Subject: Spot welding robot for our body lines

Hello,

We run spot welding lines inside car body plants. The robots are ours, and our own fitters repair them. We need a six-axis welding robot arm, complete with floor mounting, hose package and spot gun: 1,200 a year, working three shifts among spatter, dust and the odd cooling water leak.

It must carry 235 kg, gun included, with the load's centre 300 mm beyond the tool flange. The wrist centre must reach 2.55 m from the upright turning axis. We need 150° of turn each way, 80°/s on each of the three main axes, and welds that repeat within 0.5 mm at the electrodes. The whole machine may weigh 2,100 kg. Everything that stands still must fit in a 1.5 m circle, supply plugs not counted.

The gun must reach 400 mm in past a panel's edge, with 300 mm of height between its arms. It must open 130 mm and press with 3.5 kN.

The tool flange is ISO 9409-1-160 with M12 threads, and the electrode caps are ISO 5821, 20 mm. Our cabinets supply 400 V three-phase motor power, 24 V, 500 V welding power at 1 kHz, and cooling water.

When power goes, every axis must stay where it is, and the robot must still know its position after a shutdown. A fitter must be able to free one axis at a time by hand. Two fitters should change a motor, the gun or the whole wrist in half a shift and carry on with the same weld program.

The maker is an iron foundry with its own machine shop. It has no shot-peening plant, and the only conductor metal it stocks is plain copper.

Regards,
Line Maintenance

**Design reasoning**

## What the load asks

The payload weighs 235 × 9.81 = 2,305 N. Its centre lies 200 + 300 = 500 mm from the wrist centre, so axes 4 and 5 must hold 1,150 Nm. About the elbow, stretched out, it makes 2,305 × 1.654 = 3,810 Nm. With the lower arm far forward, payload and arms ask about 12,700 Nm of the shoulder (estimate).

The links follow from the reach. The shoulder stands 320 mm ahead of the turning axis, the lower arm is 1,075 mm long, and the wrist centre lies 1,142 mm ahead of the elbow and 200 above it. With the lower arm at 85° that gives 320 + 1,071 + 1,159 = 2,550 mm.

## Four choices that shape the machine

| Question | Taken | Rejected |
|---|---|---|
| Holding up the shoulder | Springs behind the shoulder | Counterweight: 8,800 Nm at 0.6 m needs 1,500 kg. Drive alone: 12,700 Nm against a gearbox rated 5,400 |
| Carrying the lower arm | From one side, on the gearbox's own bearings | A fork on both sides needs a second bearing, and the arm can no longer be drawn off sideways |
| Motor of axis 5 | In the forearm, at the wrist | At the elbow, its shaft would turn beside the cables in a 62 mm bore. At the wrist its 15 kg cost axis 3 only 15 × 9.81 × 0.54 = 80 Nm |
| Gun | Pivoting arms | A sliding electrode needs 130 mm of stroke and puts its 9 kg cylinder 1.3 m out |

## Springs that help where the arm leans

The balancer pulls on a 215 mm crank, through the axis when the arm is upright. Three nested springs press with 18 kN there and 42 kN at 85°, where the lever is 210 mm: 8,800 Nm. At 30° they give only 3,100 Nm, and the drive then holds about 5,800 Nm (estimate): 5,100 with the load centred on the flange, and 690 more for the 300 mm beyond it. The wire works between 330 and 780 MPa, so it must be peened and preset, and that work goes outside.

## Torque, axis by axis

| Axis | Asked, Nm | Motor × ratio, Nm | Gearbox limit, Nm | Rated, Nm |
|---|---|---|---|---|
| 1 | acceleration only | 30 × 187 = 5,600 | 4,400 | 4,400 |
| 2 | about 5,800 | 30 × 201 = 6,030 | 5,400 | 5,100 |
| 3 | about 5,100 | 30 × 201 = 6,030 | 4,900 | 4,900 |
| 4 | 1,150 | 21 × 70.2 = 1,470 | own gears | 1,410 |
| 5 | 1,150 | 21 × 87.1 = 1,830 | 160 × 10.9 = 1,740 | 1,600 |
| 6 | load up to 0.29 m off axis | 8 × 101 = 810 | 780 | 680 |

On axis 1 the payload's inertia is 235 × 3.05² = 2,190 kg m². Reaching 80°/s in half a second takes 6,100 Nm, before the arms, against a peak of 10,600. Axis 3 also carries the wrist, some 140 kg at 0.95 m: about 1,300 Nm (estimate). Axis 4's rating allows only 4% for gear losses; at 10% it would still hold 1,320 Nm.

Axes 2 and 3 fall short, so before the design is released they need gearboxes rated above 5,800 and 5,100 Nm, and the motor that axes 1 to 3 share must give at least 5,800 / (201 × 0.85) = 34 Nm. A heavier elbow loads axis 2 further, so the final sizes, their seats and the added weight have to be worked out together.

The forearm turns in two taper roller bearings 421 mm apart. The payload puts 2.3 × 1,909 / 421 = 10.4 kN on the front one, a 150 × 210 mm bearing.

## Play at the electrodes

The electrodes stand 1,533 mm from axis 5, and its last wheel has a pitch radius of 94 mm. Play of 0.02 mm in that mesh becomes 0.33 mm at the caps. The same play in the two meshes before it adds 0.13 mm each: 0.59 mm in all, wherever weight doesn't keep the flanks together. Casting bores can't be placed that well, so the bearings of both lay shafts and the idler sit in eccentric sleeves. These are turned in steps that move the shaft by 0.03 mm at most, then pinned.

## A gun in plain copper

The cylinder pushes 324 mm from the pivot and the caps stand 623 mm ahead of it, so 8 kN gives 4.2 kN shut and 4.0 kN open. A stroke of 78 mm opens the caps to about 158 mm. The copper arms are 40 × 100 mm at the root. At the holder's nose they see 4,155 N × 465 mm, about 32 MPa. Annealed copper can yield near that, so the arms need half-hard bar. The 16 mm dowels at the holders carry the bending moment, which screws alone would leave to friction.

## Materials and processes at 1,200 a year

| Pieces | Material | Process | What it asks of the shape |
|---|---|---|---|
| Base, frame, arms, wrist, balancer housing | ductile iron | sand cast, milled or turned | draft, core openings, 3 mm of stock on faces |
| Gear covers, motor cover, balancer cap | aluminium A356 | gravity die cast | open dishes with draft |
| Gears | 16MnCr5 | hobbed, case hardened, seats ground | room for the hob to run out |
| Pins, rods, trunnions | 42CrMo4, C45 | turned, many ground | plain steps |
| Floor plate and pads | S235 | flame cut, welded | pads faced together after welding |
| Covers | DC01 | laser cut | flat |
| Gun plates, levers, bars | aluminium 6061-T6 | laser cut, faced | one thickness, 19 mm |
| Gun block, arm holders | aluminium 6061-T6 | milled | pockets open to the cutter |
| Gun arms, shanks, bus bar | copper | milled, turned | straight water channels |
| Springs | spring steel | coiled | flat ground ends |

Motors, reducers, bearings, seals, transformer, servo cylinder and hose retractor are bought. Three motor sizes cover all six axes, which keeps the spares few.

Eight M20 anchors stand on a 1,050 mm circle. An emergency stop of 45 kNm (estimate) pulls the most loaded one with 4 × 45 / (8 × 1.05) = 21 kN; anchors and concrete must be chosen for it.

## Cables, water and brakes

One harness rises through an 80 mm tube in the middle of axis 1, runs inside the lower arm and enters the forearm from behind. Welding power and water start in a junction box with separate wet and dry rooms and share that tube. From the frame on they follow the arm outside, where a damaged hose can be reached.

Each motor has a brake that closes without current. Six sealed buttons on the frame release them one by one, using the cabinet's unswitched 24 V. On that line alone, nobody could free a person pinned by the arm in a power cut, so a 24 V battery behind the buttons backs it up. At 2 A, the most that a button may carry to its brake, the battery's 0.7 Ah last up to 0.7 × 60 / 2 = 21 minutes. The load or the springs can swing a freed arm, so it must be propped or tied before a button is pressed. A second battery keeps the turn counts.

## Building and repairing it

The base, gearbox 1 and frame are joined first and set on the floor pads. Lower arm, balancer, elbow with forearm, and wrist follow. Wrist and gun are built on benches.

On five axes the input gear slides on a keyed motor shaft and is drawn up by a screw; on axis 5 the shaft slides into its gearbox. So no press force reaches a motor's bearings. The wrist comes off with twelve screws and unplugs under a hatch. The gun leaves its adapter with four screws and returns to two dowels. Each axis has a reamed hole in both its links, and a gauge set in both finds zero again.

## Check against the brief

The model doesn't have the required changes yet: it still has the 5,400 and 4,900 Nm gearboxes on axes 2 and 3 and the 30 Nm motor on axes 1 to 3, and axis 5 still has hobbed flanks and sleeve steps of up to 0.03 mm.

| Target | Verdict |
|---|---|
| 235 kg at 300 mm | missed at full stretch (estimate): axis 2 is asked about 14% more than its rated torque, axis 3 about 4% |
| Reach 2.55 m | met, 2.55 m |
| Turn 150° each way | met, 170° |
| 80°/s | not shown: axes 2 and 3 need 80 / 6 × 201 = 2,680 rpm, which the new motor and gearboxes must allow |
| Repeat within 0.5 mm | not shown: the meshes of axis 5 may use 0.59 mm, so they need ground flanks and finer sleeve steps before the test |
| 2,100 kg | estimated 1,850 kg, to be weighed |
| 1.5 m circle | met, 1.28 m round floor plate and junction box |
| Throat 400 × 300 mm | met, 465 × 354 mm |
| Opening 130 mm, force 3.5 kN | met by calculation, 158 mm and 4.0 kN at least |
| Flange, caps, supplies | flange met, eleven M12 on 160 mm; caps met, 20 mm; supplies have their connections, but the ratings must be checked with the makers |
| Hold, remember, release | position kept by the second battery, for a time still to be worked out; release met, in a power cut from the 24 V battery for up to 21 minutes; the brakes' holding torque, 5,800 / 201 = 29 Nm on axis 2, is to be tested |
| Spatter, dust, leaks, three shifts | to be tested, once the life of gears, bearings and springs is worked out |
| Half-shift repairs | to be tested; for the same weld program to fit afterwards, the gauge's play must be worked out at the caps |
| 1,200 a year | processes suit it; not costed |

These weak spots stay open. The gun alone, 135 kg with its centre some 0.63 m beyond the flange, asks 135 × 9.81 × 0.83 = 1,100 Nm of axis 5 (estimate). That is nearly all of the 1,150 Nm that the payload allows, so little can be added to the gun, and it must be weighed before release. With the hoses fitted, axis 3 must stay above −120° and axis 5 above −95°, and axes 4 and 6 are held to what the hose can wind. Plain copper shanks are soft and will wear. The last wheel of axis 5 and its housing are finished together, so they are replaced as a pair. The buyer has yet to say whether these angles and paired spares will do, and whether shanks may be bought in harder copper-chromium-zirconium.

design.py (build123d, millimetres) builds the pieces and their assembly, and ends with product, the parts list, where each made piece names the folder of its shop programs. Part 1 of 6:

FILE: design.py
"""Six-axis spot welding robot, 2.55 m reach and 235 kg payload, with its floor plate, dress pack and X gun.

Each link is drawn in its own frame: x forward, y to the robot's left, z up, the origin on the axis that turns it.
"""
import math
from bisect import bisect
from collections import namedtuple
from functools import cache
from itertools import accumulate

from build123d import *
from build123d.topology import SkipClean


# ---------------------------------------------------------------- sizes

# Skeleton, pose and ranges (from the pose with the lower arm upright and the forearm level)
SHOULDER = (320, 780)
LOWER_ARM, ELBOW_RISE, FOREARM, WRIST = 1075, 200, 1142, 200
POSE = {1: -35, 2: 21, 3: 42, 4: 0, 5: -63, 6: 0}
RANGE = {1: (-170, 170), 2: (-65, 85), 3: (-180, 70), 4: (-300, 300), 5: (-120, 120), 6: (-360, 360)}

# Shop sizes
STOCK, DRAFT, LEAD_IN, SLIP, GRIP = 3, 2, 0.8, 0.04, 0.04
BEARING_GRIP, SEAT_GRIP, PILOT_PLAY = 0.016, 0.03, 0.12  # k5 journals, N7 seats, and the play of large pilots
CORD, CORD_GROOVE = 3, (4, 2.3)  # O-rings, squeezed 23%
PITCH = {3: 0.5, 4: 0.7, 5: 0.8, 6: 1, 8: 1.25, 10: 1.5, 12: 1.75, 16: 2, 20: 2.5, 24: 3}
CLEARANCE = {3: 3.4, 4: 4.5, 5: 5.5, 6: 6.6, 8: 9, 10: 11, 12: 13.5, 16: 17.5, 20: 24, 24: 30}
CLAMP_HOLE = 7  # the castings are screwed to the machine's table through these
DOWEL, SHEET_T, BEND_R = (10, 24), 3, 10
DOWEL_SLOT = (1.5, SLIP / 2)  # how much longer and wider a slot is than its dowel
RING_LEAD_IN = (1.5, 20)  # length and angle, for a radial O-ring to ISO 3601-2

# Calibration: each axis has a reamed hole in each of its two links. A gauge lines them up at the axis's zero, where the resolver's turn count is set
SYNC_D, SYNC_DEPTH = 8, 6
SYNC_2, SYNC_3, SYNC_5_X = (0, 202), (-76, -172), 124
SYNC_1, SYNC_4_X, SYNC_6_X = (-250, 8), (183, 212), 191

# Floor plate
PLATE_D, PLATE_T, PLATE_BORE = 1170, 35, 300  # grouting hole
PAD, PAD_T, PAD_STOCK, PAD_R = 200, 78, 80, 392
PAD_CLAMPS = [(x, y) for x in (345, 440) for y in (-26, 26)]  # sunk clamping holes under the foot
ANCHOR_R, ANCHORS, ANCHOR_H, ANCHOR_WASHER = 525, 8, 90, (60, 5)

# Base
FEET = (45, 135, 225, 315)
FOOT_T, FOOT_BOLT_R, FOOT_BOLT_SPREAD, GUIDE_PIN_R, GUIDE_PIN = 42, 400, 7.5, 450, (20, 60)
FOOT = [(290, -111, 0), (395, -106, 40), (482, -32, 30), (482, 32, 30), (395, 106, 40), (290, 111, 0)]
FOOT_RIB, FOOT_RIB_Y, RIB_T = [(215, 30, 0), (400, 30, 0), (400, 46, 0), (215, 172, 0)], 92, 18
BELL = [(0, 8), (338, 8), (330, 98, 28), (286, 142, 50), (236, 178, 22), (232, 258), (0, 258)]
BELL_WELL = [(0, 129), (162, 129), (166, 118), (212, 118, 8), (217, 260), (0, 260)]
BELL_ROOM = [(0, -10), (262, -10), (262, 30), (304, 40, 8), (300, 88, 20), (250, 112, 15), (225, 88, 10), (0, 88)]
BASE_SEAT, BASE_UNDER, BASE_RIM = 125, 91, 8
LEDGE = [(280, -98, 0), (372, -95, 14), (372, 95, 14), (280, 98, 0)]
LEDGE_RIB, LEDGE_RIB_Y, LEDGE_TOP = [(200, 40, 0), (366, 40, 0), (366, 72, 0), (225, 196, 0), (200, 196, 0)], 80, 60
STOP_ANGLES, STOP_SEAT_R, STOP_SEAT_D, STOP_SEAT_Z = range(30, 121, 15), 268, 44, 136
STOP_LUG, STOP_LUG_TOP = [(-300, -20, 8), (-222, -20, 0), (-222, 20, 0), (-300, 20, 8)], 246
TUNNEL = [(-150, 8, 0), (150, 8, 0), (143, 180, 26), (-143, 180, 26)]
TUNNEL_ROOM = [(-134, 24, 10), (134, 24, 10), (129, 160, 14), (-129, 160, 14)]
REAR_FLANGE, REAR_X = [(-198, 8, 0), (198, 8, 0), (192, 186, 10), (-192, 186, 10)], -450
REAR_SCREWS = [(y, z) for y in (-178, 178) for z in (30, 160)]
BASE_CLAMPS = [(130, 130), (-130, 130), (-130, -130), (130, -130)]
DRAIN = (288, 0, 153)
SUMP_D, SUMP_DRAIN, BASE_EARTH = 176, (-80, 0), (0, -88)
BOTTOM_D, BOTTOM_PCD, TUBE_FOOT_PCD = 572, 552, 114
POWER_PLUG, SIGNAL_PLUG, PROCESS_HOLE = (-72, 118), (-72, 56), (62, 90)
POWER_HOLES, SIGNAL_HOLES = [[(i * u / 2, j * v / 2) for i in (-1, 1) for j in (-1, 1)] for u, v in ((103, 32), (31.8, 31.8))]  # housing size 16B and shell size 22
SOCKET_FLANGE = 4
JUNCTION_BOX = (-15, 240, 12, 178, 200)
JUNCTION_SCREWS = [(y, z) for y in (10, 112) for z in (40, 142)]
JUNCTION_EARTH, JUNCTION_WALL = (112, 90), 90

# Frame
TURNTABLE = [(0, 259), (235, 259), (235, 300, 6), (224, 312, 6), (222, 358, 14), (0, 358)]
GEAR_ROOM_1 = [(0, 250), (179, 250), (177, 330, 14), (0, 330)]
FRAME_UNDER, DECK_TOP, MOTOR_1_Z, MOTOR_1_BEARING = 262, 358, 362, 150
DRUM = [(0, 12), (190, 12), (190, 95, 30), (180, 120, 30), (177, 224, 14), (150, 224, 6), (140, 208, 4), (0, 208)]
DRUM_ROOM = [(0, 0), (155, 0), (155, 92), (146, 174, 14), (0, 174)]
DRUM_FACE, MOTOR_2_Y = 15, 205
PEDESTAL = [(72, 322, 0), (262, 322, 0), (474, 672, 0), (330, 790, 0), (140, 790, 0), (44, 640, 60)]
PEDESTAL_Y, PEDESTAL_ROOM = (30, 190), [(94, 382, 20), (262, 382, 20), (400, 615, 20), (300, 770, 20), (156, 770, 20), (68, 634, 30)]
PEDESTAL_WINDOW = (205, 485, 120)
FRONT_WEB = [(238, 322, 0), (266, 322, 0), (482, 676, 0), (458, 690, 0)]
REAR_WEB = [(20, 612, 0), (50, 600, 0), (172, 800, 0), (150, 822, 0)]
FRAME_FLARE = [(0, 312), (226, 312), (700, 650), (700, 1100), (0, 1100)]
BOX_FOOT = [(345, 662, 25), (42, 662, 25), (-112, 408, 25), (-100, 345, 25), (215, 345, 25), (352, 500, 25)]
BOX_FACE = [(290, 654, 22), (116, 656, 22), (74, 547, 22), (68, 378, 22), (166, 378, 22), (334, 458, 22)]
BOX_ROOM_FOOT = [(318, 640, 18), (56, 640, 18), (-70, 425, 12), (-62, 396, 12), (200, 396, 18), (322, 505, 18)]
BOX_MOUTH = [(270, 632, 18), (134, 634, 18), (98, 544, 18), (92, 402, 18), (160, 402, 18), (306, 472, 18)]
BOX_Y, BOX_FLOOR = (172, 312), 200
BOX_SCREWS = [(276, 642), (128, 644), (85, 545), (82, 392), (163, 390), (317, 466)]
BOX_CABLE_HOLE, BOX_CABLES = (30, 470, 44), {12: -9, 14: 8}  # each cable's diameter and its place in the grommet
BOX_GLAND, BOX_BOSS = (128, 586), (11, 240, 560)
BUTTON_X, BUTTON_Z, BUTTON_PITCH, BUTTON_D = 143, 482, 20, 12
BUTTON_THREAD, BUTTON_TRAVEL, BUTTON_TABS, TAB_HOLE = 0.75, 1.5, (-2.5, 2.5), 2.5
GASKET_T, GASKET_SQUEEZED, GROMMET_SQUEEZE, POST_SEAL = 3, 2, 4, (3, 6, 1)
PANEL_SEAL, PANEL_SEAL_SQUEEZED = (BUTTON_D, BUTTON_D + 2, 1), 0.8  # under each button and the gland
GUARD_T, BOARD_T, STANDOFF_H, POST_H, POST_THREAD = 4, 1.6, 12, 15, 6.5
MEASURING_BOARD_AT, BATTERY_AT, BATTERY_HOLES = (214, 552), (138, 548), [(0, -44), (0, 44)]
RELEASE_BATTERY_AT, RELEASE_BATTERY_HOLES = (145, 434), [(-36, 0), (36, 0)]
TRUNNION, BALANCER_Y, CRADLE_GAP, CRADLE_T = (-395, 630), -245, 392, 42
CRADLE_ARM = [(*TRUNNION, 64), (-262, 372, 44), (-214, 372, 40), (-262, 500, 20)]
CRADLE_BEAM = [(-170, 60, 0), (-304, 0, 30), (-304, -483, 20), (-165, -483, 30), (60, -190, 0), (-60, -175, 0), (-175, -60, 0)]
CRADLE_KEEL, CRADLE_Z = [(-304, -60, 0), *CRADLE_BEAM[2:]], (300, 322, 354)  # deepens the beam out to the far arm
CRADLE_CLAMPS = [(-335, 520), (-290, 520), (-305, 460), (-260, 460)]
FRAME_STOPS, FRAME_STOP_R, FRAME_STOP_L = ((-24, -1), (184, 1)), 212, 66
FRAME_LUGS, FRAME_LUG_Y = [(342, 982), (272, 982)], (24, 94)  # a clamping lug
FRAME_CLAMPS = [(x, y) for x in (-280, -235, -190) for y in (-180, -290, -400)]
STOP_PIN_X, STOP_PIN_D, STOP_PIN_Z, STOP_SCREW_Z = 268, 40, (205, 335), 300
PIN_PCD, DRUM_PLUG_Y, DRUM_PLUGS = 76, 222, [(SHOULDER[0] + x, SHOULDER[1] + z) for x, z in ((0, 128), (128, 0), (54, -116))]
RIM_PLUG = (0, 286)
DECK_PLUG = (110, -110)

# Balancer: x runs from its trunnions to its ear
CRANK = 215
CAN_REAR, CAN_DOME, CAN_FRONT, SPRING_SEAT, SPRING_STEP, CAP_PCD = -150, 380, 400, 357, 10, 322
CAN = [(0, -153), (172, -153), (172, -120, 5), (161, -108, 5), (161, 286, 8), (167, 300, 8), (167, CAN_DOME, 62), (62, CAN_DOME, 8), (56, CAN_FRONT + STOCK), (0, CAN_FRONT + STOCK)]
CAN_ROOM = [(0, -160), (150, -160), (151, 290), (156, 304), (156, 322), (151, SPRING_SEAT - SPRING_STEP, 3), (121, SPRING_SEAT - SPRING_STEP), (120, SPRING_SEAT), (30, SPRING_SEAT), (30, CAN_FRONT + 15), (0, CAN_FRONT + 15)]
CAN_VENTS, BUSH_SEAT = [(0, 92), (0, -92)], (55, 26)
CAN_HALF, CAN_PLAY, TRUNNION_PIN = 192, 0.2, (50, 58)  # the pins' shoulders locate the can, clear of the cradle's cast faces
CAN_GUIDE, DECK_GUIDE, GUIDE_POSTS = (-40, 0, 188), (-81, -9, 358), (76, 372)
CAP = [(0, 3), (172, 3), (171, -14, 6), (146, -16, 4), (140, -34, 16), (60, -48, 200), (0, -48)]
CAP_ROOM = [(30, 10), (133, 10), (129, -22, 10), (32, -34, 6)]
PISTON_BACK, PISTON_D, PISTON_T, ROD_D, ROD_BORE = 640, 290, 22, 60, 34
EAR_R, EAR_W, EAR_L, EAR_GAP, STUD_COLLAR = 52, 44, 95, 64, 10
EAR_CHEEK_R, EAR_CHEEK_T, EAR_SPACER_L, EAR_SHAFT = 46, 30, 15, (50, 60)
ROD_THREADS, ROD_SOCKET, STUD_ENDS = (52, 36), 48, (-42, 40)  # both threads have a 2 mm pitch
CAP_BOSS, GUIDE_STUD, GUIDE_L = -3, 28, 300
JACKING_HOLES = [(0, 85), (0, -85)]  # two M10 screws take the springs' load off the ear, for changing the balancer
Spring = namedtuple("Spring", "wire outer coils free")
# Three nested springs, 481 long with the arm upright and 254 at +85 degrees, press with 18 to 42 kN. Their wire works between 330 and 780 MPa, so it must be peened and preset
OUTER_SPRING, MIDDLE_SPRING, INNER_SPRING = Spring(27, 294, 5.75, 650), Spring(22, 235, 7.5, 655), Spring(18, 186, 9.5, 645)

# Lower arm: rows of (z, rear, front, far side, near side, fullness)
ARM_ROWS = [(-160, -160, 160, -318, -135, 5), (20, -160, 164, -318, -135, 5), (190, -148, 196, -318, -138, 4.5), (340, -134, 184, -316, -152, 4),
            (500, -138, 166, -314, -168, 4), (740, -156, 150, -318, -174, 4), (930, -166, 140, -320, -174, 4.5), (1050, -162, 150, -320, -174, 5), (1232, -160, 154, -320, -174, 5)]
ARM_MID, ARM_WALL, ARM_FAR = -245, 9, -322
HUB_2_Y, HUB_3_Y, HUB_FLOOR = -60, -195, 35
HUB_WELL = [(0, -335), (124, -335), (124, -304), (150, -294, 10)]
HUB_COVER_D, HUB_COVER_PCD, HUB_COVER_HOLE, HUB_CABLE_D = 282, 266, 70, 50
ARM_WINDOWS, ARM_WINDOW = [(-6, 455), (-12, 700)], (68, 96)
ARM_BOSSES, ARM_GUIDE_Y = [(81, 379), (81, 528)], -318
DAMPER = (46, 44, 34)
Abutment = namedtuple("Abutment", "half z seat_y top_y")  # the cast block between two dampers, which takes their blow
ABUTMENT_2, ABUTMENT_3 = Abutment(33, 208, -104, -72), Abutment(15, 878, -172, -140)

# Arm housing
BARREL = [(0, -270), (132, -270), (132, -258), (104, -252, 18), (104, 70, 40), (123, 118, 20), (123, 198, 8), (0, 198)]
BARREL_ROOM = [(0, -300), (68, -300), (68, -245), (92, -232, 8), (92, 75), (104, 112, 6), (96, 120), (96, 132), (102, 138), (102, 210), (0, 210)]
ELBOW_DRUM = [(0, -133), (174, -133), (178, 10, 40), (140, 110, 40), (128, 143, 8), (0, 143)]
ELBOW_ROOM = [(0, -140), (135, -140), (135, -78), (150, -78), (164, -70), (165, 5, 30), (125, 108, 14), (90, 108), (84, 114), (0, 114)]
ELBOW_FACE, MOTOR_3_Y, HOUSING_FRONT = -130, 140, 195
MOTOR_4_AT, MOTOR_4_X = (205, 150), -232
CASE_FRONT, CASE_FLOOR, CASE_SPLIT, CASE_BACK = -256, -282, -342, -384
CASE_RADII, CASE_WALL = (163, 102, 88), 17
BRACKET_PADS, BRACKET_Y = [(-110, 280), (80, 280)], 125
ELBOW_LUG, ELBOW_STOP = (-82, -186), (-1, 71, 230)
ELBOW_PLUGS, CASE_PLUG = [(-106, 0), (0, -106)], (-306, 0)
ELBOW_CLAMPS, ELBOW_LUG_HOLES = [(195, 54), (212, 54)], [(-90, -184), (-74, -190)]

# Forearm
TUBE_END, TUBE_FLANGE_D, TUBE_FLANGE_T, TUBE_PCD, TUBE_PILOT = 612, 212, 16, 192, 170
TUBE_START, TUBE_THREAD, TUBE_KEY = -380, (90, 2), (-336, -286)
WHEEL_4_SEAT, WHEEL_4_SHRINK, WHEEL_4_HUB_D, WHEEL_4_HUB = 100, 0.09, 140, 62  # the shrink fit holds 3,700 N m
TUBE_STEPS = [(80, -364), (90, -346), (87, -340), (WHEEL_4_SEAT + WHEEL_4_SHRINK, -278), (110 - SLIP / 2, -250), (114, 133), (150 + GRIP, 173), (180, 198)]  # diameter, up to x
TUBE_SKIN = [(95, 198), (94, 400, 900), (86, 560, 400), (86, TUBE_END - TUBE_FLANGE_T)]
TUBE_ROOM = [(0, -420), (31, -420), (31, -280), (46, -190, 100), (46, 140, 12), (62, 156, 12), (62, 180, 12), (82, 200, 12), (82, 400), (76, 560), (76, 660), (0, 660)]
HATCH_X, HATCH_Y, HATCH_WINDOW = 338, 95, (128, 62)
HATCH = [(-104, 0, 22), (-58, -50, 46), (66, -50, 40), (100, 0, 40), (66, 50, 40), (-58, 50, 46)]
HATCH_SCREWS = [(-80, 0), (76, -18), (76, 18)]
TUBE_PADS = [(518, 54, 30, 92), (571, 30, 22, 90)]  # x, length, width and height over the axis

# Wrist, about the wrist centre: rows of (x, bottom, top, right, left, fullness)
WRIST_ROWS = [(-505, -97, 97, -97, 97, 2), (-430, -102, 102, -104, 106, 2.2), (-330, -110, 110, -122, 122, 3), (-220, -118, 118, -140, 136, 4),
              (-110, -118, 118, -142, 138, 5), (-10, -111, 111, -142, 138, 5), (110, -110, 110, -142, 138, 5)]
WRIST_ROOM = [(0, -545), (82, -545), (82, -518), (86, -512), (86, -443), (49, -443), (49, -400), (0, -400)]
GEARBOX_ROOM = [(-415, 90, 88, 80), (-230, 112, 102, 56)]  # x, half width, half height, corner
FORK_GAP, FORK_ROOT, GEARBOX_X = 97, -215, -440
GEAR_SIDE, GEAR_SIDE_WALL, GEAR_FLOOR, GEAR_SPLIT, GEAR_COVER_Y = [(0, 0, 118), (-412, 0, 60)], 15, 126, 160, 221
SUPPORT_SIDE, SUPPORT_FLOOR, SUPPORT_Y = [(0, 0, 104), (-290, 0, 56)], -126, -165
WRIST_CLAMPS = [(-100, 58), (-100, -58), (-180, 44), (-180, -44)]  # the clamping holes are plugged
WRIST_PLUGS = [(-120, -50), (-120, 50)]
BEVEL_DOWEL, COUPLING_Y, COUPLING_L, COUPLING_SCREWS = (36, 53), -66, 40, [(-44, -12), (-44, 12)]
TILT = [(0, -123), (77, -123), (78, 55, 20), (94, 85, 14), (94, 137), (0, 137)]
TILT_ROOM = [(0, -130), (61, -130), (61, 67), (30, 67), (30, 93), (74, 95), (74, 145), (0, 145)]
TILT_Y, TILT_SEAT, TILT_REAR, TILT_FRONT, MOTOR_6_X, OUTPUT_6_X = 95, 89, -120, 134, 70, 170
TILT_PCD, TRUNNION_PCD, TRUNNION_FACE, TILT_DOWEL = 138, 74, 123, (10, 30)
TILT_LUGS = [(-73, 73), (-73, -73)]  # clamping lugs
# ISO 9409-1-160-11-M12 tool flange
FLANGE_D, FLANGE_PCD, FLANGE_PILOT, FLANGE_T, FLANGE_DOWEL = 200, 160, 100, 18, (12, 24)

# Bought drives, with their output face or flange on z = 0
Reducer = namedtuple("Reducer", "flange_d body_d length flange_from flange_to pcd count screw out_d out_pcd out_count out_screw bore")
REDUCER_1 = Reducer(424, 364, 150, 100, 137, 396, 12, 16, 300, 250, 12, 16, 140)
REDUCER_2 = Reducer(370, 316, 140, 40, 75, 342, 16, 12, 270, 212, 12, 16, 50)
REDUCER_3 = Reducer(325, 276, 117, 35, 65, 300, 16, 12, 236, 190, 12, 16, 50)
REDUCER_6 = Reducer(188, 154, 72, 18, 36, 171, 12, 8, 124, 74, 8, 10, 28)
Motor = namedtuple("Motor", "square length corner pilot pcd screw flange shaft shoulder reach")
MAIN_MOTOR = Motor(172, 290, 36, 130, 215, 12, 18, 32, 20, 66)
WRIST_MOTOR = Motor(120, 290, 30, 80, 145, 8, 12, 19, 6, 30)
DISC_MOTOR = Motor(88, 200, 25, 70, 100, 6, 10, 14, 6, 28)
# Inside each motor: the diameters of stator and rotor, and where stator, rear wall, brake and resolver begin and end
MOTOR_CORES = {MAIN_MOTOR: (151, 92, (32, 186, 195, 212, 253, 260, 280)), WRIST_MOTOR: (110, 76, (28, 206, 213, 230, 262, 266, 280)),
               DISC_MOTOR: (77, 44, (22, 112, 118, 130, 158, 164, 178))}
MOTOR_SEAMS = (0.59, 0.79)  # of a motor's length
SHAFT_THREADS, INPUT_DEPTH = {MAIN_MOTOR: (10, 26), WRIST_MOTOR: (5, 18), DISC_MOTOR: (5, 13)}, 40  # size and depth in a shaft's end, and how far an input gear enters its reducer
SOCKET_H, SOCKET_DEPTH = 14, 10
KEYS = {14: (5, 2.3), 19: (6, 2.8), 25: (8, 3.3), 32: (10, 3.3), 50: (8, 3.3), 100: (16, 4.3)}  # DIN 6885 keys, width and hub depth; the last two only clock shrunk wheels

# Gears: module, teeth, profile shift, pressure angle and what each tooth is thinned by
# The wrist's teeth are hobbed to the size that their flanks would be ground to
Gear = namedtuple("Gear", "module teeth shift angle thinning", defaults=(25, 0.01))
PINION_1, WHEEL_1 = Gear(2.5, 24, 0, 20, 0.1), Gear(2.5, 112, 0, 20, 0.1)
PINION_4, LAY_WHEEL_4, LAY_PINION_4, WHEEL_4 = Gear(1.5, 13, 0.3, 20, 0.04), Gear(1.5, 106, -0.3, 20, 0.04), Gear(2.5, 13, 0.15), Gear(2.5, 112, -0.15)
PINION_5, IDLER_5, LAY_WHEEL_5, LAY_PINION_5, WHEEL_5 = Gear(2.5, 17, 0), Gear(2.5, 36, 0), Gear(2.5, 63, 0), Gear(4, 16, 0.2), Gear(4, 47, -0.2)
WHEEL_1_Z, WHEEL_1_PCD, WHEEL_4_FACE, WHEEL_5_FACE, MIDDLE_5_FACE, PINION_5_FACE, BEVEL_FLANGE = 296, 120, 42, 40, 20, 30, 15
LaySeat = namedtuple("LaySeat", "d shrink length key")
LAY_SEAT_4, LAY_SEAT_5 = LaySeat(25, GRIP, 28, (3, 25)), LaySeat(50, 0.07, 22, (2, 20))  # the fits hold 540 and 1,500 N m
BEVEL_BORE, BEVEL_KEY = 25, (-28, 42)
REDUCER_RATIO = {1: 40, 2: 201, 3: 201, 5: 8, 6: 101}
# The bearings of both lay shafts and the idler sit in eccentric sleeves. Each pair is turned until its mesh has 0.02 of play, and pinned
ECCENTRIC_D, ECCENTRIC_THROW, ECCENTRIC_FLANGE, ECCENTRIC_BOSS = 60, 0.15, (78, 3), 80
INDEX_PCD, INDEX_HOLES, INDEX_HOLE_D, INDEX_PIN = 70, 36, 3.1, (3, 10)

# Bearings and seals: bore, outside, width
FRONT_BEARING, REAR_BEARING, TILT_BEARING = (150, 210, 38), (110, 150, 25), (100, 140, 20)
LAY_BEARING, WIDE_LAY_BEARING, PINION_BEARING, LAY_RELIEF = (20, 52, 15), (25, 52, 18), (15, 42, 13), 45
EAR_BEARING, TILT_SHIM = (40, 80, 28), (100, 120, 0.5)
LAY_JOURNAL, WIDE_LAY_JOURNAL, TILT_JOURNAL = (size[0] + BEARING_GRIP for size in (LAY_BEARING, WIDE_LAY_BEARING, TILT_BEARING))
PINION_JOURNAL = PINION_BEARING[0] - 0.01  # g6: it floats, and comes out with its motor
TUBE_SEAL, FRONT_SEAL, REAR_SEAL, TILT_SEAL, PINION_SEAL = (90, 110, 12), (180, 210, 15), (80, 100, 10), (100, 120, 12), (35, 47, 7)
FRONT_BEARING_X, REAR_BEARING_X, PINION_BEARING_X, LAY_4_X, LAY_5_Y, IDLER_Y = 135, -280, -344, (-282, -360), (126, 198), 154

# Dress pack
BRACKET_T, BRACKET_TOP, BRACKET_X, BRACKET_LOW = 5, 458, (-150, 130), 250
PANEL = [(372, 440), (392, 362), (222, 312), (130, 312)]
RETRACTOR_Z, RETRACTOR_X, RETRACTOR_D, HOSE_D = 548, (-722, 304), 130, 70
RETRACTOR_SCREWS, HOSE_CLAMP_HOLES, PLASTIC_THREAD = [(x, y) for x in (-110, 100) for y in (-35, 35)], [(0, -16), (0, 16)], 23
PANEL_UNITS, PANEL_UNIT_HOLES = {"valves": (292, 402), "plug": (166, 414), "water": (40, 410), "signal": (8, 296)}, [(-20, 0), (20, 0)]
PROCESS_HOSE_D, PROCESS_PLUG_HOLES, HOSE_ENTRY = 36, [(-38, 0), (38, 0)], 20
HOSE_BRACKET_X, HOSE_BRACKET_TOP, HOSE_BRACKET_W, HOSE_Y, HOSE_CLAMP_X, HOSE_CLAMP_H = (-70, 40, 83), 174, 60, 36, -44, 68
HOSE_RINGS, HOSE_ENDS = [(485, 50, 440), (580, 92, 362), (692, 118, 330), (822, 120, 344)], [(330, 2, 540), (922, 78, 386)]

# Welding gun, from the tool flange
ADAPTER_D, ADAPTER_T, BLOCK_T, BLOCK_EAR_T, BLOCK_HALF = 270, 38, 54, 16, 96
GUN_INSIDE, GUN_PLATE_T, GUN_PLATE_STOCK, SHIM_T = 68, 19, 20, 2
BLOCK_EAR = [(88, -BLOCK_HALF, 10), (124, -55, 10), (124, 55, 10), (88, BLOCK_HALF, 10)]
BLOCK_SCREWS, BLOCK_DOWELS = [[(y, z) for y in (-110, 110) for z in heights] for heights in ((-45, 45), (0,))]  # outside the side plates
GUN_PIVOT, CYLINDER_PIVOT, ROD_PIVOT, PIVOT_D, PIN_D = (710, 14), (176, 118), (579, 310), 40, 25
GUN_PLATE = [(55, -94, 4), (196, -88, 20), (236, -106, 20), (250, -243, 14), (416, -243, 40), (684, -192, 14), (684, -122, 10), (754, -122, 8),
             (754, 62, 30), (660, 70, 30), (612, 116, 30), (408, 168, 60), (164, 168, 30), (94, 100, 20), (55, 98, 4)]
GUN_WINDOWS = [[(160, -41, 8), (256, -41, 8), (256, 60, 8), (160, 60, 8)], [(490, -84, 14), (547, -153, 12), (616, -151, 12), (613, 56, 12), (505, 67, 14)]]
GUN_PORTS, GUN_MOUNT, MOUNT_PORT = [(401, 94, 56), (403, -157, 56)], (372, -29), (28, 52, 40)  # the port's half width, half height and radius
MOUNT_HOLES, MOUNT_RING_R, MOUNT_RING = [(x, z) for x in (-25, 25) for z in (-75, 75)], 66, (-46, -24, 0, 24, 46, 90)
TRANSFORMER_SCREWS = [(x, z) for x in (324, 458) for z in (-97, -172)] + [(324, -226), (385, -226)]
UPPER_ARM_Z, LOWER_ARM_Z, ARM_ROOT, ARM_W, ARM_TAIL, TIP_X, TIP_GAP = 262, -192, 100, 40, 645, 1333, 10
UPPER_GUN_ARM = [(1175, 252), (1358, 252), (1358, 302), (1175, 328)]
LOWER_GUN_ARM = [(1183, -224), (1358, -184), (1358, -134), (1183, -134)]
HOLDER_X, HOLDER_W, LINER_T, HOLDER_CAP_T = (690, 762, 868), 92, 2, 16
LEVER = [(664, -32, 44), (756, -32, 44), (752, 346, 8), (574, 348, 24), (532, 308, 20), (626, 86, 30), (664, 60, 20)]
FIXED_BAR = [(664, -276, 8), (754, -276, 8), (754, -38, 6), (664, -38, 6)]
GRID_X, GRID_PITCH, GRID_D = (680, 710, 740), 26, 9
CAP_D, CAP_L, CAP_SOCKET, TAPER = 20, 22, (15, 12), 1 / 10  # ISO 5821 caps
SHANK_BODY = [(30, 24), (23, 70)]  # diameter at a height over the arm
SHANK_SEAT, BUS_T, ROD_EYE_W, GUN_STROKE = (18, 20), 20, 50, 78
SHUNT_TAIL = 16  # a lug's tail, where the shunt leaves it clear of the screw's head
SHUNT_BOW = [("gun", 580, -58, 24), ("gun", 663, 58, 79), ("gun lever", 634, 196, 132)]  # body, x, z and heading
WATER_IN, WATER_OUT, WATER_TUBE_D = 41, 22, 6  # depths under the arm's face
GUN_DOWEL, HOLDER_DOWELS = (16, 40), [(725, -52), (725, 34)]  # the dowels carry the bending moments of the arms and of the whole gun
BAR_DOWELS, HOLDER_SPARES = [(682, -80), (738, -80), (710, -54), (710, -106)], [(786, -56), (826, -56)]

# ---------------------------------------------------------------- drawing aids

FEATURES = []  # the machined features of the piece last built, in their order


class Side(namedtuple("Side", "axis sign level")):
    """A plane square to x, y or z that looks out along sign. A point on it is given by its two other coordinates."""

    def point(self, at=(0, 0), out=0):
        return Vector(*at[:self.axis], self.level + self.sign * out, *at[self.axis:2])

    @property
    def normal(self):
        return self.point(out=1) - self.point()

    def plane(self, at=(0, 0)):
        return Plane(self.point(at), x_dir=(0, 1, 0) if self.axis == 0 else (1, 0, 0), z_dir=self.normal)

    def at(self, at=(0, 0)):
        return self.plane(at).location

    def sunk(self, depth):
        return Side(self.axis, self.sign, self.level - self.sign * depth)


def front(x): return Side(0, 1, x)
def rear(x): return Side(0, -1, x)
def left(y): return Side(1, 1, y)
def right(y): return Side(1, -1, y)
def top(z): return Side(2, 1, z)
def under(z): return Side(2, -1, z)


def polar(radius, angle, about=(0, 0)):
    return about[0] + radius * math.cos(math.radians(angle)), about[1] + radius * math.sin(math.radians(angle))


def bearing_of(a, b):
    return math.degrees(math.atan2(b[1] - a[1], b[0] - a[0]))


def circle_of(pcd, count, about=(0, 0), start=None):
    """A bolt circle; it straddles the first axis unless start is given."""
    return [polar(pcd / 2, (180 / count if start is None else start) + 360 * k / count, about) for k in range(count)]


def shifted(points, by):
    return [(p[0] + by[0], p[1] + by[1], *p[2:]) for p in points]


def corners(points):
    """An outline through corners (u, v, radius), as runs (start, end) and arcs (start, middle, end)."""
    turns = []
    for before, here, after in zip([points[-1], *points], points, [*points[1:], points[0]]):
        p, radius = complex(*here[:2]), here[2] if len(here) > 2 else 0
        a, b = [(way := complex(*q[:2]) - p) / abs(way) for q in (before, after)]
        half = math.acos(max(-1, min(1, (a / b).real))) / 2
        back = radius / math.tan(half)
        turns.append([p + a * back, p + (a + b) / abs(a + b) * radius * (1 / math.sin(half) - 1), p + b * back] if radius else [p])
    return joined(turns)


def belt(circles, grow=0):
    """An outline drawn taut round circles (u, v, radius), listed anticlockwise."""
    discs, turns = [(complex(u, v), r + grow) for u, v, r in circles], []
    normals = [math.atan2((q - p).imag, (q - p).real) - math.acos((r - s) / abs(q - p)) for (p, r), (q, s) in zip(discs, discs[1:] + discs[:1])]
    for (p, r), a, b in zip(discs, normals[-1:] + normals, normals):
        turns.append([p + r * complex(math.cos(t), math.sin(t)) for t in (a, a + (b - a) % math.tau / 2, b)])
    return joined(turns)


def joined(turns):
    runs = []
    for turn, following in zip(turns, turns[1:] + turns[:1]):
        runs += [turn] * (len(turn) == 3) + [[turn[-1], following[0]]] * (abs(turn[-1] - following[0]) > 1e-6)
    return [[(p.real, p.imag) for p in run] for run in runs]


def oblong(u0, u1, v0, v1, radius=0):
    return corners([(u0, v0, radius), (u1, v0, radius), (u1, v1, radius), (u0, v1, radius)])


def slot(at, width, height):
    return oblong(at[0] - width / 2, at[0] + width / 2, at[1] - height / 2, at[1] + height / 2, min(width, height) / 2)


def disc(at, d):
    return [[polar(d / 2, a + k * 90, at) for k in range(3)] for a in (0, 180)]


def sketch(side, outline):
    return Face(Wire([(Edge.make_line if len(run) == 2 else Edge.make_three_point_arc)(*map(side.point, run)) for run in outline]))


def slab(side, outline, height, edge=0, draft=0, both=False):
    """An outline raised from a side, with draft and a rounded far edge (or both edges)."""
    face = sketch(side, outline)
    face = face if face.normal_at().dot(side.normal) > 0 else -face
    solid = Solid.extrude_taper(face, side.normal * height, draft) if draft else Solid.extrude(face, side.normal * height)
    ends = solid.faces().sort_by(Axis((0, 0, 0), side.normal))
    return solid.fillet(edge, ends[-1].edges() + (ends[0].edges() if both else [])) if edge else solid


def spun(side, profile, at=(0, 0), seam=0):
    """A body of revolution about the side's normal, from corners (radius, height, corner radius)."""
    return Solid.revolve(sketch(left(0), corners(profile)), 360, Axis.Z).moved(side.at(at) * Rot(0, 0, seam))


def rod(side, at, d, length):
    return Solid.make_cylinder(d / 2, length, side.plane(at))


def boss(side, at, d, height, edge=3):
    """A cast boss with draft; d is its diameter at the top."""
    return spun(side, [(0, 0), (d / 2 + height * math.tan(math.radians(DRAFT)), 0), (d / 2, height, edge), (0, height)], at)


def blended(first, second, radius):
    """Two cast bodies, with a fillet where they meet."""
    whole = first.fuse(second)
    skins = first.shell(), second.shell()
    return whole.fillet(radius, [e for e in whole.edges() if all(s.distance_to(e @ t) < 1e-3 for s in skins for t in (0.3, 0.7))])


def cut(*solids):
    with SkipClean():
        add(list(solids), mode=Mode.SUBTRACT, clean=False)


def section(x, y0, y1, z0, z1, power, mid):
    """A superellipse across x, widest at mid, from where both halves lean in by twice the draft."""
    y, half, edges = (y0 + y1) / 2, (y1 - y0) / 2, []
    for high in (z1 - mid, z0 - mid):
        lean = min(math.tan(math.radians(2 * DRAFT)) * abs(high), 0.6 * half)
        turns = [k * math.pi / 400 for k in range(401)]
        rise = [math.sin(t) ** (2 / power) if 0 < k < 400 else 0 for k, t in enumerate(turns)]
        fine = [Vector(x, y + (half - lean * r) * math.copysign(abs(math.cos(t)) ** (2 / power), math.cos(t)), mid + high * r) for t, r in zip(turns, rise)]
        run = [0, *accumulate((b - a).length for a, b in zip(fine, fine[1:]))]
        spots = [(bisect(run, s := run[-1] * k / 12) - 1, s) for k in range(1, 12)]
        points = [fine[0], *(fine[i] + (fine[i + 1] - fine[i]) * ((s - run[i]) / (run[i + 1] - run[i])) for i, s in spots), fine[-1]]
        ways = [Vector(0, -lean, way * high).normalized() * (run[-1] / 12) for way in (1, -1)]
        edges.append(Edge.make_spline(points, ways, parameters=list(range(13)), scale=False))
    return Wire(edges)


def barrel_end(row, depth):
    """Rows that close a link round its joint."""
    x, y0, y1, z0, z1, power, mid = row
    y, rows = (y0 + y1) / 2, []
    for f in (0.12, 0.2, 0.3, 0.4, 0.5, 0.6, 0.7, 0.8, 0.87, 0.93, 0.97, 0.99, 1):
        g = 1 - (1 - f) ** 4 * 1.3
        rows.append((x + depth * (1 - math.sqrt(1 - f * f)), y + (y0 - y) * f, y + (y1 - y) * f, mid + (z0 - mid) * g, mid + (z1 - mid) * g, power, mid))
    return rows


def lofted(plane, rows, mid, start=0, end=0, count=30):
    """A smooth link along the plane's x through rows, resampled at even steps; start and end are the radii of its barrels."""
    rows = [(*row, mid) for row in rows]
    rows = (barrel_end(rows[0], start) if start else rows[:1]) + rows[1:-1] + (barrel_end(rows[-1], -end)[::-1] if end else rows[-1:])
    steps = [math.hypot(b[0] - a[0], max(abs(v - u) for u, v in zip(a[1:5], b[1:5]))) for a, b in zip(rows, rows[1:])]
    rates = [[(v - u) / h for u, v in zip(a, b)] for a, b, h in zip(rows, rows[1:], steps)]
    slopes = [rates[0], *([2 * p * q / (p + q) if p * q > 0 else 0 for p, q in zip(a, b)] for a, b in zip(rates, rates[1:])), rates[-1]]
    wires = []
    for i in range(count):
        s, k = i * sum(steps) / (count - 1), 0
        while k < len(steps) - 1 and s > steps[k]:
            s, k = s - steps[k], k + 1
        t, h = s / steps[k], steps[k]
        wires.append(plane * section(*((1 + 2 * t) * (1 - t) ** 2 * a + t * (1 - t) ** 2 * h * p + t * t * (3 - 2 * t) * b + t * t * (t - 1) * h * q
                                       for a, b, p, q in zip(rows[k], rows[k + 1], slopes[k], slopes[k + 1]))))
    return Solid.make_loft(wires)


def note(kind, **sizes):
    FEATURES.append(dict(kind=kind, **sizes))


def holes(side, points, profile):
    cut(*(spun(side, profile, at) for at in points))


def face_off(side, points, d, stock=STOCK + 1):
    """Round machined faces on the side's level."""
    for at in points:
        note("face", side=side.sunk(-stock), at=at, d=d, depth=stock)
    cut(*(rod(side, at, d, stock) for at in points))


def bore(side, at, d, depth, lead=LEAD_IN):
    """A flat-bottomed seat with a lead-in chamfer."""
    note("bore", side=side, at=at, d=d, depth=depth, lead=lead)
    holes(side, [at], [(0, 0), *([(d / 2 + lead, 0)] if lead else []), (d / 2, -lead), (d / 2, -depth), (0, -depth)])


def pocket(side, outline, depth):
    note("pocket", side=side, outline=outline, depth=depth)
    cut(slab(side.sunk(depth), outline, depth))


def drill(side, points, d, depth):
    note("drill", side=side, points=points, d=d, depth=depth)
    holes(side, points, [(0, 0), (d / 2, 0), (d / 2, -depth), (0, -depth - 0.3 * d)])


def ream(side, points, d, depth):
    core = d - 0.15
    note("drill", side=side, points=points, d=core, depth=depth + 0.5, ream=d)
    holes(side, points, [(0, 0), (d / 2, 0), (d / 2, -depth), (core / 2, -depth), (core / 2, -depth - 0.5), (0, -depth - 0.5 - 0.3 * core)])


def tap(side, points, size, depth):
    """Tapped holes: the thread at its major diameter, and the tap drill two pitches deeper."""
    core, deep = round(size - PITCH[size], 1), depth + 2 * PITCH[size]
    note("drill", side=side, points=points, d=core, depth=deep, tap=size, tap_depth=depth)
    holes(side, points, [(0, 0), (size / 2, 0), (size / 2, -depth), (core / 2, -depth), (core / 2, -deep), (0, -deep - 0.3 * core)])


def dowel_slot(at, toward, d):
    """The outline of a slot that points at the other close fit, so that the distance of the two may differ between the pieces."""
    turn = bearing_of(at, toward)
    return [[polar(math.hypot(*p), bearing_of(CENTRE, p) + turn, at) for p in run] for run in slot(CENTRE, *(d + more for more in DOWEL_SLOT))]


def dowel_holes(side, points, d, depth):
    """The seats for two dowels that stand in the other piece: a slot and a reamed hole."""
    pocket(side, dowel_slot(*points, d), depth)
    ream(side, points[1:], d, depth)


def ring_lead_in(side, at, d):
    """The shallow cone at the mouth of a bore, which closes an O-ring without shaving it."""
    length, angle = RING_LEAD_IN
    note("cone", side=side, at=at, d=d, depth=length, angle=angle)
    holes(side, [at], [(0, 0), (d / 2 + length * math.tan(math.radians(angle)), 0), (d / 2, -length), (0, -length)])


def taper_seat(side, at, d, length, depth):
    """A 1:10 socket, d across at its mouth, in a hole of that depth; it is drilled in steps and ground."""
    small = d - TAPER * length
    for size, deep in ((small, depth), (small + 0.5, 0.75 * length - 1), (small + 1, 0.5 * length - 1)):
        drill(side, [at], size, deep)
    note("taper", side=side, at=at, d=d, length=length)
    holes(side, [at], [(0, 0), (d / 2, 0), (small / 2, -length), (0, -length)])


def turned(profile):
    """The half section of a turned piece about z, from corners (radius, z): up the outside, and down the inside."""
    note("turn", profile=profile)
    return sketch(left(0), corners(profile))


def stepped(start, outside, inside=(), edge=0.5):
    """The half section of a turned piece about z, from steps (diameter, up to z); its outer corners are chamfered."""
    def walls(steps):
        return [p for (d, z1), z0 in zip(steps, [start, *(z for _, z in steps)]) for p in ((d / 2, z0), (d / 2, z1))]
    points, profile = walls(outside) + walls(inside or [(0, outside[-1][1])])[::-1], []
    for before, here, after in zip([points[-1], *points], points, [*points[1:], points[0]]):
        a, b = complex(*before) - complex(*here), complex(*after) - complex(*here)
        size = min(edge, 0.45 * abs(a), 0.45 * abs(b))
        profile += [(here[0] + size * w.real / abs(w), here[1] + size * w.imag / abs(w)) for w in (a, b)] if here[0] and (a / b).imag > 0 and size > 0.2 else [here]
    return turned(profile)


def plate(outline, thickness, openings=(), stock=None):
    """A flat piece on z = 0, cut from sheet with its openings; stock is the plate from which it is faced."""
    note("plate", outline=outline, thickness=stock or thickness, openings=list(openings))
    extrude(sketch(top(0), outline), thickness, dir=(0, 0, 1))
    if openings:
        extrude([sketch(top(0), opening) for opening in openings], thickness, dir=(0, 0, 1), mode=Mode.SUBTRACT)


def profiled(side, outline, thickness):
    """A piece whose outline is milled from a block, below the side."""
    note("profile", side=side, outline=outline, depth=thickness)
    extrude(sketch(side, outline), thickness, dir=-side.normal)


def tip_d(gear):
    return gear.module * (gear.teeth + 2 + 2 * gear.shift)


def centres(a, b):
    return a.module * (a.teeth + b.teeth) / 2


def teeth(gear, z0, z1):
    """Cuts involute teeth into a blank; a tooth stands on +x."""
    note("teeth", gear=gear, span=(z0, z1))
    angle, pitch_r = math.radians(gear.angle), gear.module * gear.teeth / 2
    base, root, tip = pitch_r * math.cos(angle), tip_d(gear) / 2 - 2.25 * gear.module, tip_d(gear) / 2 + 0.1
    thick = gear.module * (math.pi / 2 + 2 * gear.shift * math.tan(angle)) - gear.thinning

    def half(r):
        roll = math.acos(min(1, base / r))
        return math.degrees(thick / 2 / pitch_r + math.tan(angle) - angle - math.tan(roll) + roll)
    blend = 0.3 * gear.module * (gear is WHEEL_5)
    low, step = max(base, root + blend), 360 / gear.teeth
    radii = [low + (tip - low) * f for f in ((0, 0.12, 0.35, 0.65, 1) if gear.teeth < 20 else (0, 0.5, 1))]
    up, down = [[polar(r, a + way * half(r)) for r in radii] for a, way in ((0, 1), (step, -1))]
    rising, falling = [[flank[k:k + 3] for k in range(0, len(flank) - 1, 2)] for flank in (up, down[::-1])]
    foot = half(low) + math.degrees(0.7 * blend / root)
    floor = [down[0], *([polar(root, step - foot), polar(root, foot)] if root < low else []), up[0]]
    gap = slab(top(z0), [*rising, [up[-1], polar(tip + 1, step / 2), down[-1]], *falling, *map(list, zip(floor, floor[1:]))], z1 - z0)
    cut(*(gap.rotate(Axis.Z, k * step) for k in range(gear.teeth)))


def keyway(d, z0, z1):
    """A DIN 6885 keyway on +x in a bore."""
    width, depth = KEYS[d]
    note("keyway", width=width, to=d / 2 + depth, span=(z0, z1))
    cut(slab(top(z0), oblong(0, d / 2 + depth, -width / 2, width / 2), z1 - z0))


def meshed(gear, at, mate, mate_at, mate_turn):
    """The turn at which a gear's teeth fall into the gaps of its mate."""
    line = bearing_of(mate_at, at)
    return (line + 180 + 180 / gear.teeth - (mate_turn - line) * mate.teeth / gear.teeth) % (360 / gear.teeth)


def case_holes(reducer, about=(0, 0)):
    return circle_of(reducer.pcd, reducer.count, about)


def output_holes(reducer, about=(0, 0)):
    return circle_of(reducer.out_pcd, reducer.out_count, about)


def output_dowel(reducer, about=(0, 0)):
    return [polar(reducer.out_pcd / 2, 0, about)]


def motor_holes(motor, about=(0, 0), turn=0):
    return circle_of(motor.pcd, 4, about, 45 + turn)


def motor_seat(side, at, motor, depth, turn=0):
    """The pilot bore and the four threads of a servo motor."""
    bore(side, at, motor.pilot, depth)
    tap(side, motor_holes(motor, at, turn), motor.screw, 1.5 * motor.screw + 3)


class Eccentric(namedtuple("Eccentric", "side at toward")):
    """The seat of an eccentric sleeve whose shaft stands at a point, with the bearing of its mate; the sleeve is drawn in the middle of its throw."""

    @property
    def centre(self):
        return polar(ECCENTRIC_THROW, self.toward + 90, self.at)

    @property
    def pin(self):
        return polar(INDEX_PCD / 2, self.toward, self.centre)

    @property
    def place(self):
        return Plane(self.side.point(self.centre), x_dir=self.side.point(self.at) - self.side.point(self.centre), z_dir=self.side.normal).location

    @property
    def pin_place(self):
        return self.side.sunk(INDEX_PIN[1] - ECCENTRIC_FLANGE[1]).at(self.pin)


def eccentric_seat(seat):
    """The faced boss, the bore and the index pin's hole of an eccentric sleeve."""
    face_off(seat.side, [seat.at], ECCENTRIC_BOSS + 6)
    bore(seat.side, seat.centre, ECCENTRIC_D, LAY_BEARING[2])
    bore(seat.side.sunk(LAY_BEARING[2]), seat.centre, LAY_RELIEF, 2, 0)
    ream(seat.side, [seat.pin], INDEX_PIN[0], INDEX_PIN[1] - ECCENTRIC_FLANGE[1] + 0.5)


# ---------------------------------------------------------------- places worked out from the sizes

CENTRE = (0, 0)
TUBE_AXIS, ELBOW = (0, ELBOW_RISE), (0, LOWER_ARM)
FOOT_BOLTS = [polar(FOOT_BOLT_R, foot + way * FOOT_BOLT_SPREAD) for foot in FEET for way in (-1, 1)]
GUIDE_PINS = [polar(GUIDE_PIN_R, foot) for foot in FEET]  # two opposite feet have a pin
BASE_EARTHS = [BASE_EARTH, (BASE_EARTH[0], -BASE_EARTH[1])]
STOP_SEATS = [polar(STOP_SEAT_R, way * angle) for angle in STOP_ANGLES for way in (1, -1)]
MOTOR_1_AT = polar(centres(PINION_1, WHEEL_1), MOTOR_1_BEARING)
CRANK_ANGLE = bearing_of(SHOULDER, TRUNNION)  # the springs pull through axis 2 when the arm is upright
EAR_AT, EAR_IN_FRAME = polar(CRANK, CRANK_ANGLE), polar(CRANK, CRANK_ANGLE - POSE[2], SHOULDER)
BALANCER_L = math.dist(TRUNNION, EAR_IN_FRAME)
PISTON_X, ROD_L = BALANCER_L - PISTON_BACK, PISTON_BACK - EAR_L - STUD_COLLAR
CRADLE_SIDES = [left(BALANCER_Y + CRADLE_GAP / 2 + CRADLE_T), right(BALANCER_Y - CRADLE_GAP / 2 - CRADLE_T)]
EAR_CHEEKS = [left(BALANCER_Y + EAR_GAP / 2 + EAR_CHEEK_T), right(BALANCER_Y - EAR_GAP / 2 - EAR_CHEEK_T)]
EAR_SEAT_Y, EAR_SCREW_AT = BALANCER_Y + EAR_BEARING[2] / 2 + EAR_SPACER_L, (EAR_CHEEKS[1].level + EAR_CHEEK_T / 2, EAR_AT[1])
DAMPERS_2, DAMPERS_3 = [[(way * (block.half + DAMPER[0] / 2), block.z) for way in (-1, 1)] for block in (ABUTMENT_2, ABUTMENT_3)]

SPAN_4, FIRST_4, SECOND_4 = math.dist(TUBE_AXIS, MOTOR_4_AT), centres(PINION_4, LAY_WHEEL_4), centres(LAY_PINION_4, WHEEL_4)
LAY_4_AT = polar(SECOND_4, bearing_of(TUBE_AXIS, MOTOR_4_AT) + math.degrees(math.acos((SECOND_4 ** 2 + SPAN_4 ** 2 - FIRST_4 ** 2) / (2 * SECOND_4 * SPAN_4))), TUBE_AXIS)
GEAR_CASE = [(*TUBE_AXIS, CASE_RADII[0]), (*MOTOR_4_AT, CASE_RADII[2]), (*LAY_4_AT, CASE_RADII[1])]
CASE_SCREWS, CASE_SCALLOPS = [[polar(r - inset, a, (y, z)) for (y, z, r), angles in zip(GEAR_CASE, ((80, 130, 180, 225, 270), (-65, 0), (20, 62))) for a in angles] for inset in (9, 5)]
CASE_DOWELS = [polar(CASE_RADII[0] - 9, 155, TUBE_AXIS), polar(CASE_RADII[2] - 9, -32, MOTOR_4_AT)]
CLIP_AT = (236, 100)
CASE_CLAMPS = [*(polar(137, angle, TUBE_AXIS) for angle in (65, 115, 165)), (205, 255)]  # the clamping holes are plugged
CASE_PLUG_SIDES = [top(ELBOW_RISE + CASE_RADII[0]), under(ELBOW_RISE - CASE_RADII[0])]
POWER_SCREWS, SIGNAL_SCREWS = shifted(POWER_HOLES, POWER_PLUG), shifted(SIGNAL_HOLES, SIGNAL_PLUG)
ARM_EARTH = polar(REDUCER_3.out_pcd / 2, 90, ELBOW)
LAY_5_AT = (-centres(LAY_PINION_5, WHEEL_5), 0)
IDLER_AT = (LAY_5_AT[0] - centres(IDLER_5, LAY_WHEEL_5), 0)
PINION_5_AT = (IDLER_AT[0] - centres(PINION_5, IDLER_5), 0)
WRIST_REAR = TUBE_END - FOREARM
LAY_5_ENDS = (LAY_5_Y[0] + ECCENTRIC_FLANGE[1], LAY_5_Y[1] - ECCENTRIC_FLANGE[1])
LAY_4_SEATS = [Eccentric(side, LAY_4_AT, bearing_of(LAY_4_AT, TUBE_AXIS)) for side in (rear(LAY_4_X[0]), front(LAY_4_X[1]))]
FORK_SEATS = [Eccentric(left(LAY_5_Y[0]), LAY_5_AT, 0), Eccentric(left(IDLER_Y), IDLER_AT, 0)]
COVER_SEATS = [Eccentric(right(LAY_5_Y[1]), at, 0) for at in (LAY_5_AT, IDLER_AT)]
TILT_DOWELS = circle_of(TRUNNION_PCD, 4, start=0)
MOTOR_5_LID = FOREARM + GEARBOX_X - BEVEL_FLANGE - WRIST_MOTOR.length


def rim_screws(circles, inset, between):
    """Screws along the rim of a long cover with two round ends."""
    (x0, _, r0), (x1, _, r1) = circles
    lean = math.degrees(math.asin((r0 - r1) / (x0 - x1)))
    flanks = [polar(r0 + (r1 - r0) * k / between - inset, way * (90 + lean), (x0 + (x1 - x0) * k / between, 0)) for k in range(between + 1) for way in (1, -1)]
    return [*flanks, polar(r0 - inset, 33), polar(r0 - inset, -33), (x1 - r1 + inset, 0)]


WRIST_COVER_SCREWS, SUPPORT_SCREWS = rim_screws(GEAR_SIDE, 8, 3), rim_screws(SUPPORT_SIDE, 9, 1)
WRIST_COVER_DOWELS = [(GEAR_SIDE[0][2] - 8, 0), polar(GEAR_SIDE[1][2] - 8, 140, GEAR_SIDE[1])]
LEVER_Y = GUN_INSIDE + GUN_PLATE_T + SHIM_T
CYLINDER_L = math.dist(CYLINDER_PIVOT, ROD_PIVOT)
BLOCK_SIDE_SCREWS, BLOCK_SIDE_DOWELS = [[(ADAPTER_T + (BLOCK_T + BLOCK_EAR_T) / 2, z) for z in heights] for heights in ((-32, 0, 32), (-60, 60))]
HOLDER_SCREWS = [(x, z) for x in GRID_X[1:] for z in (-36, 16)]
UPPER_HOLDER_SCREWS, LOWER_HOLDER_SCREWS = shifted(HOLDER_SCREWS, (0, UPPER_ARM_Z)), [(x, LOWER_ARM_Z - z) for x, z in HOLDER_SCREWS]
UPPER_HOLDER_DOWELS, LOWER_HOLDER_DOWELS = shifted(HOLDER_DOWELS, (0, UPPER_ARM_Z)), [(x, LOWER_ARM_Z - z) for x, z in HOLDER_DOWELS]
BAR_SCREWS = [(x, z) for x in GRID_X[::2] for _, z in BAR_DOWELS[2:]]
CAP_SCREWS = [(x, y) for x in (780, 815, 850) for y in (-34, 34)]
TERMINALS = [(586, LOWER_ARM_Z + ARM_ROOT / 2), (546, -64)]
BUS_SCREWS = [(TERMINALS[0][0], 0), (ARM_TAIL + 22, 0)]
PIVOT_HALF = LEVER_Y + GUN_PLATE_T + 0.1
SHANK_SEATS = [under(UPPER_GUN_ARM[1][1]), top(LOWER_GUN_ARM[2][1])]
SHANK_L = (SHANK_SEATS[0].level - SHANK_SEATS[1].level - TIP_GAP) / 2 - CAP_L
ADAPTER_SCREWS = circle_of(FLANGE_PCD, 6, start=0)
PANEL_SCREWS = [p for name, at in PANEL_UNITS.items() for p in shifted(PROCESS_PLUG_HOLES if name == "plug" else PANEL_UNIT_HOLES, at)]
HOSE_BRACKET_SCREWS, HOSE_CLAMP_SCREWS = [shifted(HOSE_CLAMP_HOLES, (x, HOSE_Y)) for x in (ADAPTER_T + 31, HOSE_CLAMP_X)]
BUTTONS = [(BUTTON_X, BUTTON_Z + (k - 2.5) * BUTTON_PITCH) for k in range(6)]
BRAKE_BOARD, MEASURING_BOARD = (64, 140), (100, 140)
BRAKE_BOARD_HOLES = [(x, y) for x in (-11, 11) for y in (-62, 62)]
BRAKE_BOARD_POSTS = shifted(BRAKE_BOARD_HOLES, (BUTTON_X, BUTTON_Z))
MEASURING_BOARD_HOLES = [(x, y) for x in (-44, 44) for y in (-64, 64)]
BOARD_BUTTONS = [(0, BUTTON_Z - z) for _, z in BUTTONS]
RESOLVER_SOCKETS = [(29, 48 - 16 * k) for k in range(7)]
COVER_Y = BOX_Y[1] + GASKET_SQUEEZED
BRAKE_BOARD_Y, BUTTON_Y = COVER_Y - POST_SEAL[2] - POST_H - BOARD_T, COVER_Y + SHEET_T + PANEL_SEAL_SQUEEZED


# ---------------------------------------------------------------- castings: the outer body, the cored room, then the machining

def hollowed(body, room):
    with BuildPart() as casting:
        add(body)
        cut(*room)
    return casting.part
